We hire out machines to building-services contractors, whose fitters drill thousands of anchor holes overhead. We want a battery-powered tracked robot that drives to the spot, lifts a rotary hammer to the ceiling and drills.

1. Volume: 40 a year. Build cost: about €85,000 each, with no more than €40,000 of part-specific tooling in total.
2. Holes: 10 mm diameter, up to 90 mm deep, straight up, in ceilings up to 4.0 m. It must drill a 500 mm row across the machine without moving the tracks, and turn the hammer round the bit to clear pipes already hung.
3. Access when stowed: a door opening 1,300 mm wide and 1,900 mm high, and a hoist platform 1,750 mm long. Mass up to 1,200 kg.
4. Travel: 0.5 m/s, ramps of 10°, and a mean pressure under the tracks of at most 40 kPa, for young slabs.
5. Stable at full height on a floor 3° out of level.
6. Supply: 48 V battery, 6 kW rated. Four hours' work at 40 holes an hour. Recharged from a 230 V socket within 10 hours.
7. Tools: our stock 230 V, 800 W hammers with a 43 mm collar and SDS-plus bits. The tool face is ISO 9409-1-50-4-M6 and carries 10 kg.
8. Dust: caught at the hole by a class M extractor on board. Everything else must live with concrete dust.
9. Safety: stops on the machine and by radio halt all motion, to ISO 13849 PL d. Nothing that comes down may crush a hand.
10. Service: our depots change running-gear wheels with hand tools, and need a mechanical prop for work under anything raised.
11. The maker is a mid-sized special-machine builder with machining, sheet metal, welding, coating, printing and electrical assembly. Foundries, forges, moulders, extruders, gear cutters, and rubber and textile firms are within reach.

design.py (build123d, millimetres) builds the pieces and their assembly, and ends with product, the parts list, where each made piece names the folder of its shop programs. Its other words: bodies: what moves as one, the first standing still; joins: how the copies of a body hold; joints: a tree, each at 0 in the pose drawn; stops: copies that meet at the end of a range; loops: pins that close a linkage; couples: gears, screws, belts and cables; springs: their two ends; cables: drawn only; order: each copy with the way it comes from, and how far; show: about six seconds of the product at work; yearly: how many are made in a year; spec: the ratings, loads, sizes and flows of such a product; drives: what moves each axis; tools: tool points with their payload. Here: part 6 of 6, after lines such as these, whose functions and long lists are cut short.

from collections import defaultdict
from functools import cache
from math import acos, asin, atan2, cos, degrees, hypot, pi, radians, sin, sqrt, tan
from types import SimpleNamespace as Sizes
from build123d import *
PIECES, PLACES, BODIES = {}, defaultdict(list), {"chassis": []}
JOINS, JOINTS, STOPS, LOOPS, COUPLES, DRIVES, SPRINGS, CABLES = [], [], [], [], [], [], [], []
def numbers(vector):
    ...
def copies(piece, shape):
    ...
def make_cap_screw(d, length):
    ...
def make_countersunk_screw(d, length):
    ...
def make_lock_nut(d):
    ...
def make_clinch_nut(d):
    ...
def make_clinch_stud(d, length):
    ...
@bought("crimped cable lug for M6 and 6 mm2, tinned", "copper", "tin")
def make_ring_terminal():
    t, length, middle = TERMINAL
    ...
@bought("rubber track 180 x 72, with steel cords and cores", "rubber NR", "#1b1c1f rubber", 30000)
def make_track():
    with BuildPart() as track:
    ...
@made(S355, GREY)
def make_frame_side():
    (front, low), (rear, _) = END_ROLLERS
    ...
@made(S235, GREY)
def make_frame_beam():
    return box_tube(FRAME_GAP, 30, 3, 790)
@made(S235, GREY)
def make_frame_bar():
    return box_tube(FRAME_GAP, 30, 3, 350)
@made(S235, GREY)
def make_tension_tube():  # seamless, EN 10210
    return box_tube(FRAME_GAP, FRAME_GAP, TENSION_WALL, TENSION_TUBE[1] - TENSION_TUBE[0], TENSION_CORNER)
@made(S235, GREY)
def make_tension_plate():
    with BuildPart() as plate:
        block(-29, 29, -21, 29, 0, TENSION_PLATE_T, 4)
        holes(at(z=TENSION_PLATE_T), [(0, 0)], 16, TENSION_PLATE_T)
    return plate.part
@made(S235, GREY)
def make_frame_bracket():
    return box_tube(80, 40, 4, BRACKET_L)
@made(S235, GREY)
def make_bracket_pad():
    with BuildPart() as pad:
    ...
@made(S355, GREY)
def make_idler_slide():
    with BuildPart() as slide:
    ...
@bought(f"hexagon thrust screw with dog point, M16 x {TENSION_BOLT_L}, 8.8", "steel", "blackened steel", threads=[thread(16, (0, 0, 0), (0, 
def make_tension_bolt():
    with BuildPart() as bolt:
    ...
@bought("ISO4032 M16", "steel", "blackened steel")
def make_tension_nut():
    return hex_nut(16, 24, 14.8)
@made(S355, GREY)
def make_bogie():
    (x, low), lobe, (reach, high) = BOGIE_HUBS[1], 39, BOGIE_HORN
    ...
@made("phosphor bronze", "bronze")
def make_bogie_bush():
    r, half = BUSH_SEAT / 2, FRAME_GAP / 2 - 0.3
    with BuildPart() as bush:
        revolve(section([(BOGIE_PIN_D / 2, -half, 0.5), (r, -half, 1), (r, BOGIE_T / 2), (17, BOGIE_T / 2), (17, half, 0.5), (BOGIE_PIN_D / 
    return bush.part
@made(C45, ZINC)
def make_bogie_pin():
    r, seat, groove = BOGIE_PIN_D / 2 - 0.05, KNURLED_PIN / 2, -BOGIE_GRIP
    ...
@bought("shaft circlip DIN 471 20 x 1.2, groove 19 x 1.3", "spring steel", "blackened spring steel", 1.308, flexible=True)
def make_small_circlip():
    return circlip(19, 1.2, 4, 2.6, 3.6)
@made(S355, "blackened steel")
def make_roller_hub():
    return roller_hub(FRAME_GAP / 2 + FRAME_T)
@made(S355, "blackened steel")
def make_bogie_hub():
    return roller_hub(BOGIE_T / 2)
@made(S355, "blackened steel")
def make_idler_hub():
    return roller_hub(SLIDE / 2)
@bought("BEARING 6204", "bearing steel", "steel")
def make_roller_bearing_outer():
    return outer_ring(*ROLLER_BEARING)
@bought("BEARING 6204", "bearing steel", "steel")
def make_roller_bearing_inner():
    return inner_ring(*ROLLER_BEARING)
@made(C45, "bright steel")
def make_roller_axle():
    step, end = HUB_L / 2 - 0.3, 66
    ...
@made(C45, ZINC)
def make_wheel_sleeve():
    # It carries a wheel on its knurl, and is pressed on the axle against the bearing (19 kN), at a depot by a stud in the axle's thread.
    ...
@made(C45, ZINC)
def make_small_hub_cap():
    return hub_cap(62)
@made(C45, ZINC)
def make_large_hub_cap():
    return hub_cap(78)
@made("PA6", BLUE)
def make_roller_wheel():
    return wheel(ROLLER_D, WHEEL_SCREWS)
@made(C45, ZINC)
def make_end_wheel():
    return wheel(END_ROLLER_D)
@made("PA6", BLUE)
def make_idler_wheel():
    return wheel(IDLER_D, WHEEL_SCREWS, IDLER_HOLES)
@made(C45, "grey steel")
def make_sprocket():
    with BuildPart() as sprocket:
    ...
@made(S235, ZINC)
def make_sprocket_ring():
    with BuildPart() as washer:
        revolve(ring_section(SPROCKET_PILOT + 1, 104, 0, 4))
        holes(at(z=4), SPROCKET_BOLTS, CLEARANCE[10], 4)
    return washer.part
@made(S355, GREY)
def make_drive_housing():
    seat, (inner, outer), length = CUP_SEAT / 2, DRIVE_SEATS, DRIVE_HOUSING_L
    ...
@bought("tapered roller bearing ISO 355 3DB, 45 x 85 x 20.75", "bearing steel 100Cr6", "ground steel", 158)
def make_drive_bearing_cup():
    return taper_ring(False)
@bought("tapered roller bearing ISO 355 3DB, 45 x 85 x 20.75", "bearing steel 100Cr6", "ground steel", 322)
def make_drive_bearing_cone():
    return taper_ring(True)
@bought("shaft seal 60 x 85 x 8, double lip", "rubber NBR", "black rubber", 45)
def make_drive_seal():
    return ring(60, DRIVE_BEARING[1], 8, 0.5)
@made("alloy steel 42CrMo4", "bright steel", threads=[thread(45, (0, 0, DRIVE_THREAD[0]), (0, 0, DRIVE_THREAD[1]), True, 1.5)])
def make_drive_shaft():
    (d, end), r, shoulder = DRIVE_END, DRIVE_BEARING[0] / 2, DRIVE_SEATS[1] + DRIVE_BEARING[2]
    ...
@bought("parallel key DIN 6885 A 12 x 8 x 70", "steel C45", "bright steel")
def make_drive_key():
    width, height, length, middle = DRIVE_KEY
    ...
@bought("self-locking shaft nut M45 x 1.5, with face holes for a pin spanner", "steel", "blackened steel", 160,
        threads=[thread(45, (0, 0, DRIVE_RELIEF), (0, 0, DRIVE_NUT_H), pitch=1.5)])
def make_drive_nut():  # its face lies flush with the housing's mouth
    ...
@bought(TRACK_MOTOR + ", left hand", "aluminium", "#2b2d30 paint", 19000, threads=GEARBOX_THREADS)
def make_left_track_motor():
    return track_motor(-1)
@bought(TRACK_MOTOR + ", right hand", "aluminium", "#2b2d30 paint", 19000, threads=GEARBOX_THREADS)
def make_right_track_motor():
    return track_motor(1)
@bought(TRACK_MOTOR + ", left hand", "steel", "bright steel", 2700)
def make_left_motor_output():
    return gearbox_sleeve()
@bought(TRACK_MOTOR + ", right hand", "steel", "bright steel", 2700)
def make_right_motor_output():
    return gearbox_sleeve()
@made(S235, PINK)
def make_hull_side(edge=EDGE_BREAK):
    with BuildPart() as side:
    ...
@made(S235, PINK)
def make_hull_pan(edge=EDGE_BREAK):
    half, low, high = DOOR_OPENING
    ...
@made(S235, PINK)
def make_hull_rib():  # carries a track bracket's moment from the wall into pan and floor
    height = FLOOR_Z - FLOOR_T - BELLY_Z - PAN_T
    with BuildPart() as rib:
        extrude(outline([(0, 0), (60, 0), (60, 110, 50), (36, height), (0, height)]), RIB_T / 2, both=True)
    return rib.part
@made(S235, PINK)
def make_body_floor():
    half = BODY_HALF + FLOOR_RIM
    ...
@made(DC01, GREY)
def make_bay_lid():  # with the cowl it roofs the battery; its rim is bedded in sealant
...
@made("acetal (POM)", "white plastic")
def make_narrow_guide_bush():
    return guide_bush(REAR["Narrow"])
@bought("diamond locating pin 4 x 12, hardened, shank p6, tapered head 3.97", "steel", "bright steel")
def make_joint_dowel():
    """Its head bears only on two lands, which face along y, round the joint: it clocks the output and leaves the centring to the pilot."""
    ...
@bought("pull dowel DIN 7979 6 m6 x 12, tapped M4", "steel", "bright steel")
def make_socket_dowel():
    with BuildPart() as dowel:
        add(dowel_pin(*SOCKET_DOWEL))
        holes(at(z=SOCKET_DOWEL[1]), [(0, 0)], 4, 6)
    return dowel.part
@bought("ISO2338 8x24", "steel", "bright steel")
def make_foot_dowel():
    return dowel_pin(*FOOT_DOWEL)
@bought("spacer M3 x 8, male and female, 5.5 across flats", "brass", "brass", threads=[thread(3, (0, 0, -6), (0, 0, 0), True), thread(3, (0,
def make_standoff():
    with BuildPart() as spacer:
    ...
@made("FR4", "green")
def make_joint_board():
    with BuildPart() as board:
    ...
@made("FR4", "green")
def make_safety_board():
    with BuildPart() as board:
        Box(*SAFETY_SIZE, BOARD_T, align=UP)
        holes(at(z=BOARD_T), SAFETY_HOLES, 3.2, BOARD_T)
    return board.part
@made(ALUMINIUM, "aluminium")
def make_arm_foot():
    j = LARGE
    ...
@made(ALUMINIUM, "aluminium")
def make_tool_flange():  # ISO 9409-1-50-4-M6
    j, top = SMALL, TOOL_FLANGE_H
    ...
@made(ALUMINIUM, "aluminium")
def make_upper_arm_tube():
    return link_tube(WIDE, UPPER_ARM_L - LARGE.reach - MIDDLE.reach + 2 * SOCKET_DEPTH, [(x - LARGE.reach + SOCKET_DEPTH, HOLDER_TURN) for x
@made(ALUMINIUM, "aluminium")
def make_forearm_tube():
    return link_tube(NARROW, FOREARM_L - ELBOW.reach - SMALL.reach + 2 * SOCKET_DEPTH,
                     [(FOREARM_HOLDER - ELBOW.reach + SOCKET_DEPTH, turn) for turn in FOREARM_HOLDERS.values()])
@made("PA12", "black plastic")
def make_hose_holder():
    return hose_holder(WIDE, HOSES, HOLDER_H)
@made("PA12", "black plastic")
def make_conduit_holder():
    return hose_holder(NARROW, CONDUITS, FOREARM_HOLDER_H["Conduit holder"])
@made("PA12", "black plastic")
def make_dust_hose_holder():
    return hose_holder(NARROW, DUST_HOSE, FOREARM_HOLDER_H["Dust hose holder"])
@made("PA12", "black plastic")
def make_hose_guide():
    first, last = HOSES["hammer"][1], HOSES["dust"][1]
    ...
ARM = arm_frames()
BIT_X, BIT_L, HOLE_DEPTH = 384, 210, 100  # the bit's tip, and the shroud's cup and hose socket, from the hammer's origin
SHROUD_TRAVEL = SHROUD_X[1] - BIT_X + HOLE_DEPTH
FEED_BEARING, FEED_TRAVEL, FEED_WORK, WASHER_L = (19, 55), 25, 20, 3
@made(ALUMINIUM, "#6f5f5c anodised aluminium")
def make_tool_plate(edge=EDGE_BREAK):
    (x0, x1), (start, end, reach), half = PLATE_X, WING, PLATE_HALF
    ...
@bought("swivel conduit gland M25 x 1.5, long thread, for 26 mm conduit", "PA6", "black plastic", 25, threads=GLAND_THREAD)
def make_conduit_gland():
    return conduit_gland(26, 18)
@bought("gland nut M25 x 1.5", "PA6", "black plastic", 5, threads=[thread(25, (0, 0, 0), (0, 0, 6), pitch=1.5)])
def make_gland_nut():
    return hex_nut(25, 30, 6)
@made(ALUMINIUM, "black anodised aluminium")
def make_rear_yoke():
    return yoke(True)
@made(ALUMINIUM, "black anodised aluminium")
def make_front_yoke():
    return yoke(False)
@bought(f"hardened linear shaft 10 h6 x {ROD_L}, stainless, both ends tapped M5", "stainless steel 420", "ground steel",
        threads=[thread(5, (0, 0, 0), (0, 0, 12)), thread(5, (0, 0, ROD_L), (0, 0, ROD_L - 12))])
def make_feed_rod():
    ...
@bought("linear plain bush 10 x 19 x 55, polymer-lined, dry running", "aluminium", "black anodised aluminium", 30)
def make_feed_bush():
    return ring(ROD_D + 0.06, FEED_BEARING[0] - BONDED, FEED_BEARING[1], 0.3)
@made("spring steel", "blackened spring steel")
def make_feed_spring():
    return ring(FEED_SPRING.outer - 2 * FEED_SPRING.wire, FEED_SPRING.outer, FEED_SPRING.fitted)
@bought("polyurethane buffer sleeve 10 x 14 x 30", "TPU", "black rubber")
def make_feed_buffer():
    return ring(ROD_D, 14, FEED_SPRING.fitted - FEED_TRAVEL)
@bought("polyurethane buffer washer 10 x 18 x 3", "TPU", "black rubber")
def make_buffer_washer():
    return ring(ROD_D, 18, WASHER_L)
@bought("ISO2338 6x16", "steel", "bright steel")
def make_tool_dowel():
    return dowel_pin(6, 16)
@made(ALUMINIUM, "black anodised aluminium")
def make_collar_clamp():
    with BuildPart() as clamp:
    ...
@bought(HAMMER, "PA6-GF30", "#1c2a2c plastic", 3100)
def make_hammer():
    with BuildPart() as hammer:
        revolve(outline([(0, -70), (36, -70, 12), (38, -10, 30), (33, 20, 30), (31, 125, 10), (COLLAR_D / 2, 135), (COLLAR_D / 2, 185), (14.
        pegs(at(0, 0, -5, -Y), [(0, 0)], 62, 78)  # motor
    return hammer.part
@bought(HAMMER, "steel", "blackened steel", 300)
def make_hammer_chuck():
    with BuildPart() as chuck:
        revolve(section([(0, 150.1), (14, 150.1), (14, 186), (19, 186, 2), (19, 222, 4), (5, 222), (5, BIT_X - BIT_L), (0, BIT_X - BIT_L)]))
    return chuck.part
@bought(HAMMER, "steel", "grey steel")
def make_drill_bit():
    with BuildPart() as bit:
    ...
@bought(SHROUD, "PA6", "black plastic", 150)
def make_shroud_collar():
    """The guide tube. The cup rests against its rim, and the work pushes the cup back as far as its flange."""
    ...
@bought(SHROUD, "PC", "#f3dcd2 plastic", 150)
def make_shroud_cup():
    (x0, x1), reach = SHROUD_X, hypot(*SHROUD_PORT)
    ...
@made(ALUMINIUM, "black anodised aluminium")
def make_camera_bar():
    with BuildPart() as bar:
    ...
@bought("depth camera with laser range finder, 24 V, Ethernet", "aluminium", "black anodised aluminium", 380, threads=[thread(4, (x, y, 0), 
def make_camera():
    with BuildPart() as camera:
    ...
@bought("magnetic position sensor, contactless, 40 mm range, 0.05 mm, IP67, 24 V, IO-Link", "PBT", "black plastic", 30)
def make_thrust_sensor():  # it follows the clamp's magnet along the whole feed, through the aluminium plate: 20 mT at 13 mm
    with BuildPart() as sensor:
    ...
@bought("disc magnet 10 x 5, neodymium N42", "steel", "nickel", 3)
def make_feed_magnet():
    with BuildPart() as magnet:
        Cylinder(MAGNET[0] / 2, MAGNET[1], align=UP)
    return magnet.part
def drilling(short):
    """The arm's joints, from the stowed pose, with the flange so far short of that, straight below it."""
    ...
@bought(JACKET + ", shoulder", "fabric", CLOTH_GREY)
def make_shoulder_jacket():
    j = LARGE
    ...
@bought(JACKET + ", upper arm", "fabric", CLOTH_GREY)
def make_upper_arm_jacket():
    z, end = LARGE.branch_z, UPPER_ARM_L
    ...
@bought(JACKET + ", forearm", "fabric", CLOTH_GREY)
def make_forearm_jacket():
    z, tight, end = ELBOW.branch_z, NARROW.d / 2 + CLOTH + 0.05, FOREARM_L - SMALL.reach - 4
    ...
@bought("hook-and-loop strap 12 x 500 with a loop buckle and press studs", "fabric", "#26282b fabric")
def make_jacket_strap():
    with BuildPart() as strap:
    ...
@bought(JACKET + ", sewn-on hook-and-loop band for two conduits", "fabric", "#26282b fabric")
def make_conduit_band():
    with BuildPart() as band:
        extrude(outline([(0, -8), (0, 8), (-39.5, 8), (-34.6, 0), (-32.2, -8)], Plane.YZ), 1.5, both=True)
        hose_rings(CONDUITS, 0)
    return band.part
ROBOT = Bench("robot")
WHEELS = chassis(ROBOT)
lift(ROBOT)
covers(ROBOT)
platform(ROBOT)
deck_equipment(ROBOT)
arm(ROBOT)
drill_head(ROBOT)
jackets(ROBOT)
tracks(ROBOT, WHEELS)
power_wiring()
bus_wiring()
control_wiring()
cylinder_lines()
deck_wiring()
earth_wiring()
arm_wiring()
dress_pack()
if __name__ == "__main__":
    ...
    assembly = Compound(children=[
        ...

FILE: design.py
        *copies("Cap screw M5x10", make_cap_screw(5, 10)),  # Cap screw M5x10
        *copies("Cap screw M5x14", make_cap_screw(5, 14)),  # Cap screw M5x14
        *copies("Cap screw M5x20", make_cap_screw(5, 20)),  # Cap screw M5x20
        *copies("Cap screw M5x30", make_cap_screw(5, 30)),  # Cap screw M5x30
        *copies("Cap screw M5x35", make_cap_screw(5, 35)),  # Cap screw M5x35
        *copies("Cap screw M6x10", make_cap_screw(6, 10)),  # Cap screw M6x10
        *copies("Cap screw M6x12", make_cap_screw(6, 12)),  # Cap screw M6x12
        *copies("Cap screw M6x14", make_cap_screw(6, 14)),  # Cap screw M6x14
        *copies("Cap screw M6x16", make_cap_screw(6, 16)),  # Cap screw M6x16
        *copies("Cap screw M6x20", make_cap_screw(6, 20)),  # Cap screw M6x20
        *copies("Cap screw M6x35", make_cap_screw(6, 35)),  # Cap screw M6x35
        *copies("Cap screw M6x40", make_cap_screw(6, 40)),  # Cap screw M6x40
        *copies("Cap screw M10x25", make_cap_screw(10, 25)),  # Cap screw M10x25
        *copies("Cap screw M10x30", make_cap_screw(10, 30)),  # Cap screw M10x30
        *copies("Cap screw M10x35", make_cap_screw(10, 35)),  # Cap screw M10x35
        *copies("Cap screw M12x20", make_cap_screw(12, 20)),  # Cap screw M12x20
        *copies("Cap screw M12x40", make_cap_screw(12, 40)),  # Cap screw M12x40
        *copies("Clinch nut M4", make_clinch_nut(4)),  # Clinch nut M4
        *copies("Clinch nut M5", make_clinch_nut(5)),  # Clinch nut M5
        *copies("Clinch nut M6", make_clinch_nut(6)),  # Clinch nut M6
        *copies("Clinch stud M4x12", make_clinch_stud(4, 12)),  # Clinch stud M4x12
        *copies("Clinch stud M5x16", make_clinch_stud(5, 16)),  # Clinch stud M5x16
        *copies("Clinch stud M6x16", make_clinch_stud(6, 16)),  # Clinch stud M6x16
        *copies("Clinch stud M8x20", make_clinch_stud(8, 20)),  # Clinch stud M8x20
        *copies("Countersunk screw M5x12", make_countersunk_screw(5, 12)),  # Countersunk screw M5x12
        *copies("Countersunk screw M6x14", make_countersunk_screw(6, 14)),  # Countersunk screw M6x14
        *copies("Lock nut M4", make_lock_nut(4)),  # Lock nut M4
        *copies("Lock nut M5", make_lock_nut(5)),  # Lock nut M5
        *copies("Lock nut M6", make_lock_nut(6)),  # Lock nut M6
        *copies("Lock nut M8", make_lock_nut(8)),  # Lock nut M8
    ])

product = {
    "name": "Tracked concrete-drilling robot",
    "yearly": 40,
    "pieces": PIECES,
    "bodies": BODIES,
    "joins": JOINS,
    "joints": JOINTS,
    "stops": STOPS,
    "loops": LOOPS,
    "couples": COUPLES,
    "drives": DRIVES,
    "tools": [{"on": "Tool flange-1", "at": numbers(ARM.tool.position), "payload_kg": 10}],
    "springs": SPRINGS,
    # 48 V, 200 A: battery -> isolator and main fuse on the hull's front -> switching unit (two contactors in series), 35 mm2. Behind the contactors, each on its own breaker:
    #   two track drivers (100 A peak) -> motor lead, and a signal lead for each encoder and brake;
    #   pump driver (60 A) -> power pack (45 A) -> hose -> lift cylinder: the pump stands until the computer asks for a speed;
    #   inverter (65 A);
    #   arm controller (17 A, 30 A peak, 2 x 4 mm2), up the right lift conduit -> two harnesses (2 x 1.5 mm2 in PTFE, and CAN), each fused at 15 A, on XT30 plugs (15 A, 30 A peak).
    #   Each joint board drives its motor (15 A, 26 A peak, on an MR30 plug) and its brake, and reads the motor's pole ring and the output's encoder head.
    # 48 V before the contactors: charger (35 A), and the converter.
    # 24 V, 20 A: converter -> safety board -> housing fans and key; the key's relay feeds computer, safety relay, edge relay, radio, range sensors, lowered switch and lamps.
    #   Three stop buttons, the radio's stop and the edge relay lie in series in each of the safety relay's two channels. Each of its outputs works one contactor, one lift valve,
    #   and one safe-off input of the track drivers, the pump driver and the arm controller: a stop cuts every drive and the inverter, the springs close
    #   all brakes, and the deck stays. The blue button resets as it is let go, and only if both contactors' mirror contacts have closed.
    #   The deck sinks only while the computer opens both the cylinder's holding valve and the power pack's proportional valve: hold-to-run from the radio,
    #   at 20 mm/s over the last 300 mm. The four edges under the deck form one monitored loop, down the right lift conduit to the edge relay: a touch shuts both valves.
    #   The tracks run only while the lowered switch sees its flag and the height sensor agrees.
    # 230 V, 13 A: inverter with residual current breaker, alone in the left lift conduit -> tool switch -> dust extractor, and through a conduit to the hammer.
    #   Chassis, deck and box have earth studs of their own, and straps bond the scissor arms beside that conduit; the extractor's lead has an earth core.
    # CAN: computer -> battery -> switching unit -> left and right track driver -> pump driver. RS-485: computer -> safety board -> three chains of range sensors.
    # Ethernet: computer -> radio; computer -> up the right lift conduit -> arm controller -> camera (second conduit).
    #   The arm controller also reads height sensor and thrust sensor, and works tool switch, display and its own fan.
    #   The arm feeds the bit by the thrust sensor while the lift stands; any thrust while the deck rises stops the pump.
    "cables": CABLES,
    "order": ROBOT.steps,
    "spec": {"grams": 1050000, "volts": 48, "watts": 6000},
    "show": [
        {"move": {"left sprocket": 360, "right sprocket": 360}, "seconds": 1},
        {"move": {"lift": 190, "J3": -40}, "seconds": 1.5},
        {"move": drilling(SHROUD_TRAVEL + FEED_WORK), "seconds": 2},
        {"move": {**drilling(HOLE_DEPTH), "feed": FEED_WORK, "shroud": SHROUD_TRAVEL - HOLE_DEPTH}, "seconds": 0.4},  # the bit meets the ceiling and loads the springs
        {"move": {**drilling(HOLE_DEPTH / 2), "spindle": 720, "shroud": SHROUD_TRAVEL - HOLE_DEPTH / 2}, "seconds": 0.8, "steady": True},
        {"move": {**drilling(0), "spindle": 1440, "shroud": SHROUD_TRAVEL}, "seconds": 0.8, "steady": True},
        {"move": {**drilling(HOLE_DEPTH / 2 + FEED_WORK), "feed": 0, "shroud": SHROUD_TRAVEL - HOLE_DEPTH / 2}, "seconds": 0.3, "steady": True},
        {"move": {**drilling(SHROUD_TRAVEL + FEED_WORK), "shroud": 0}, "seconds": 0.3, "steady": True},
    ],
}
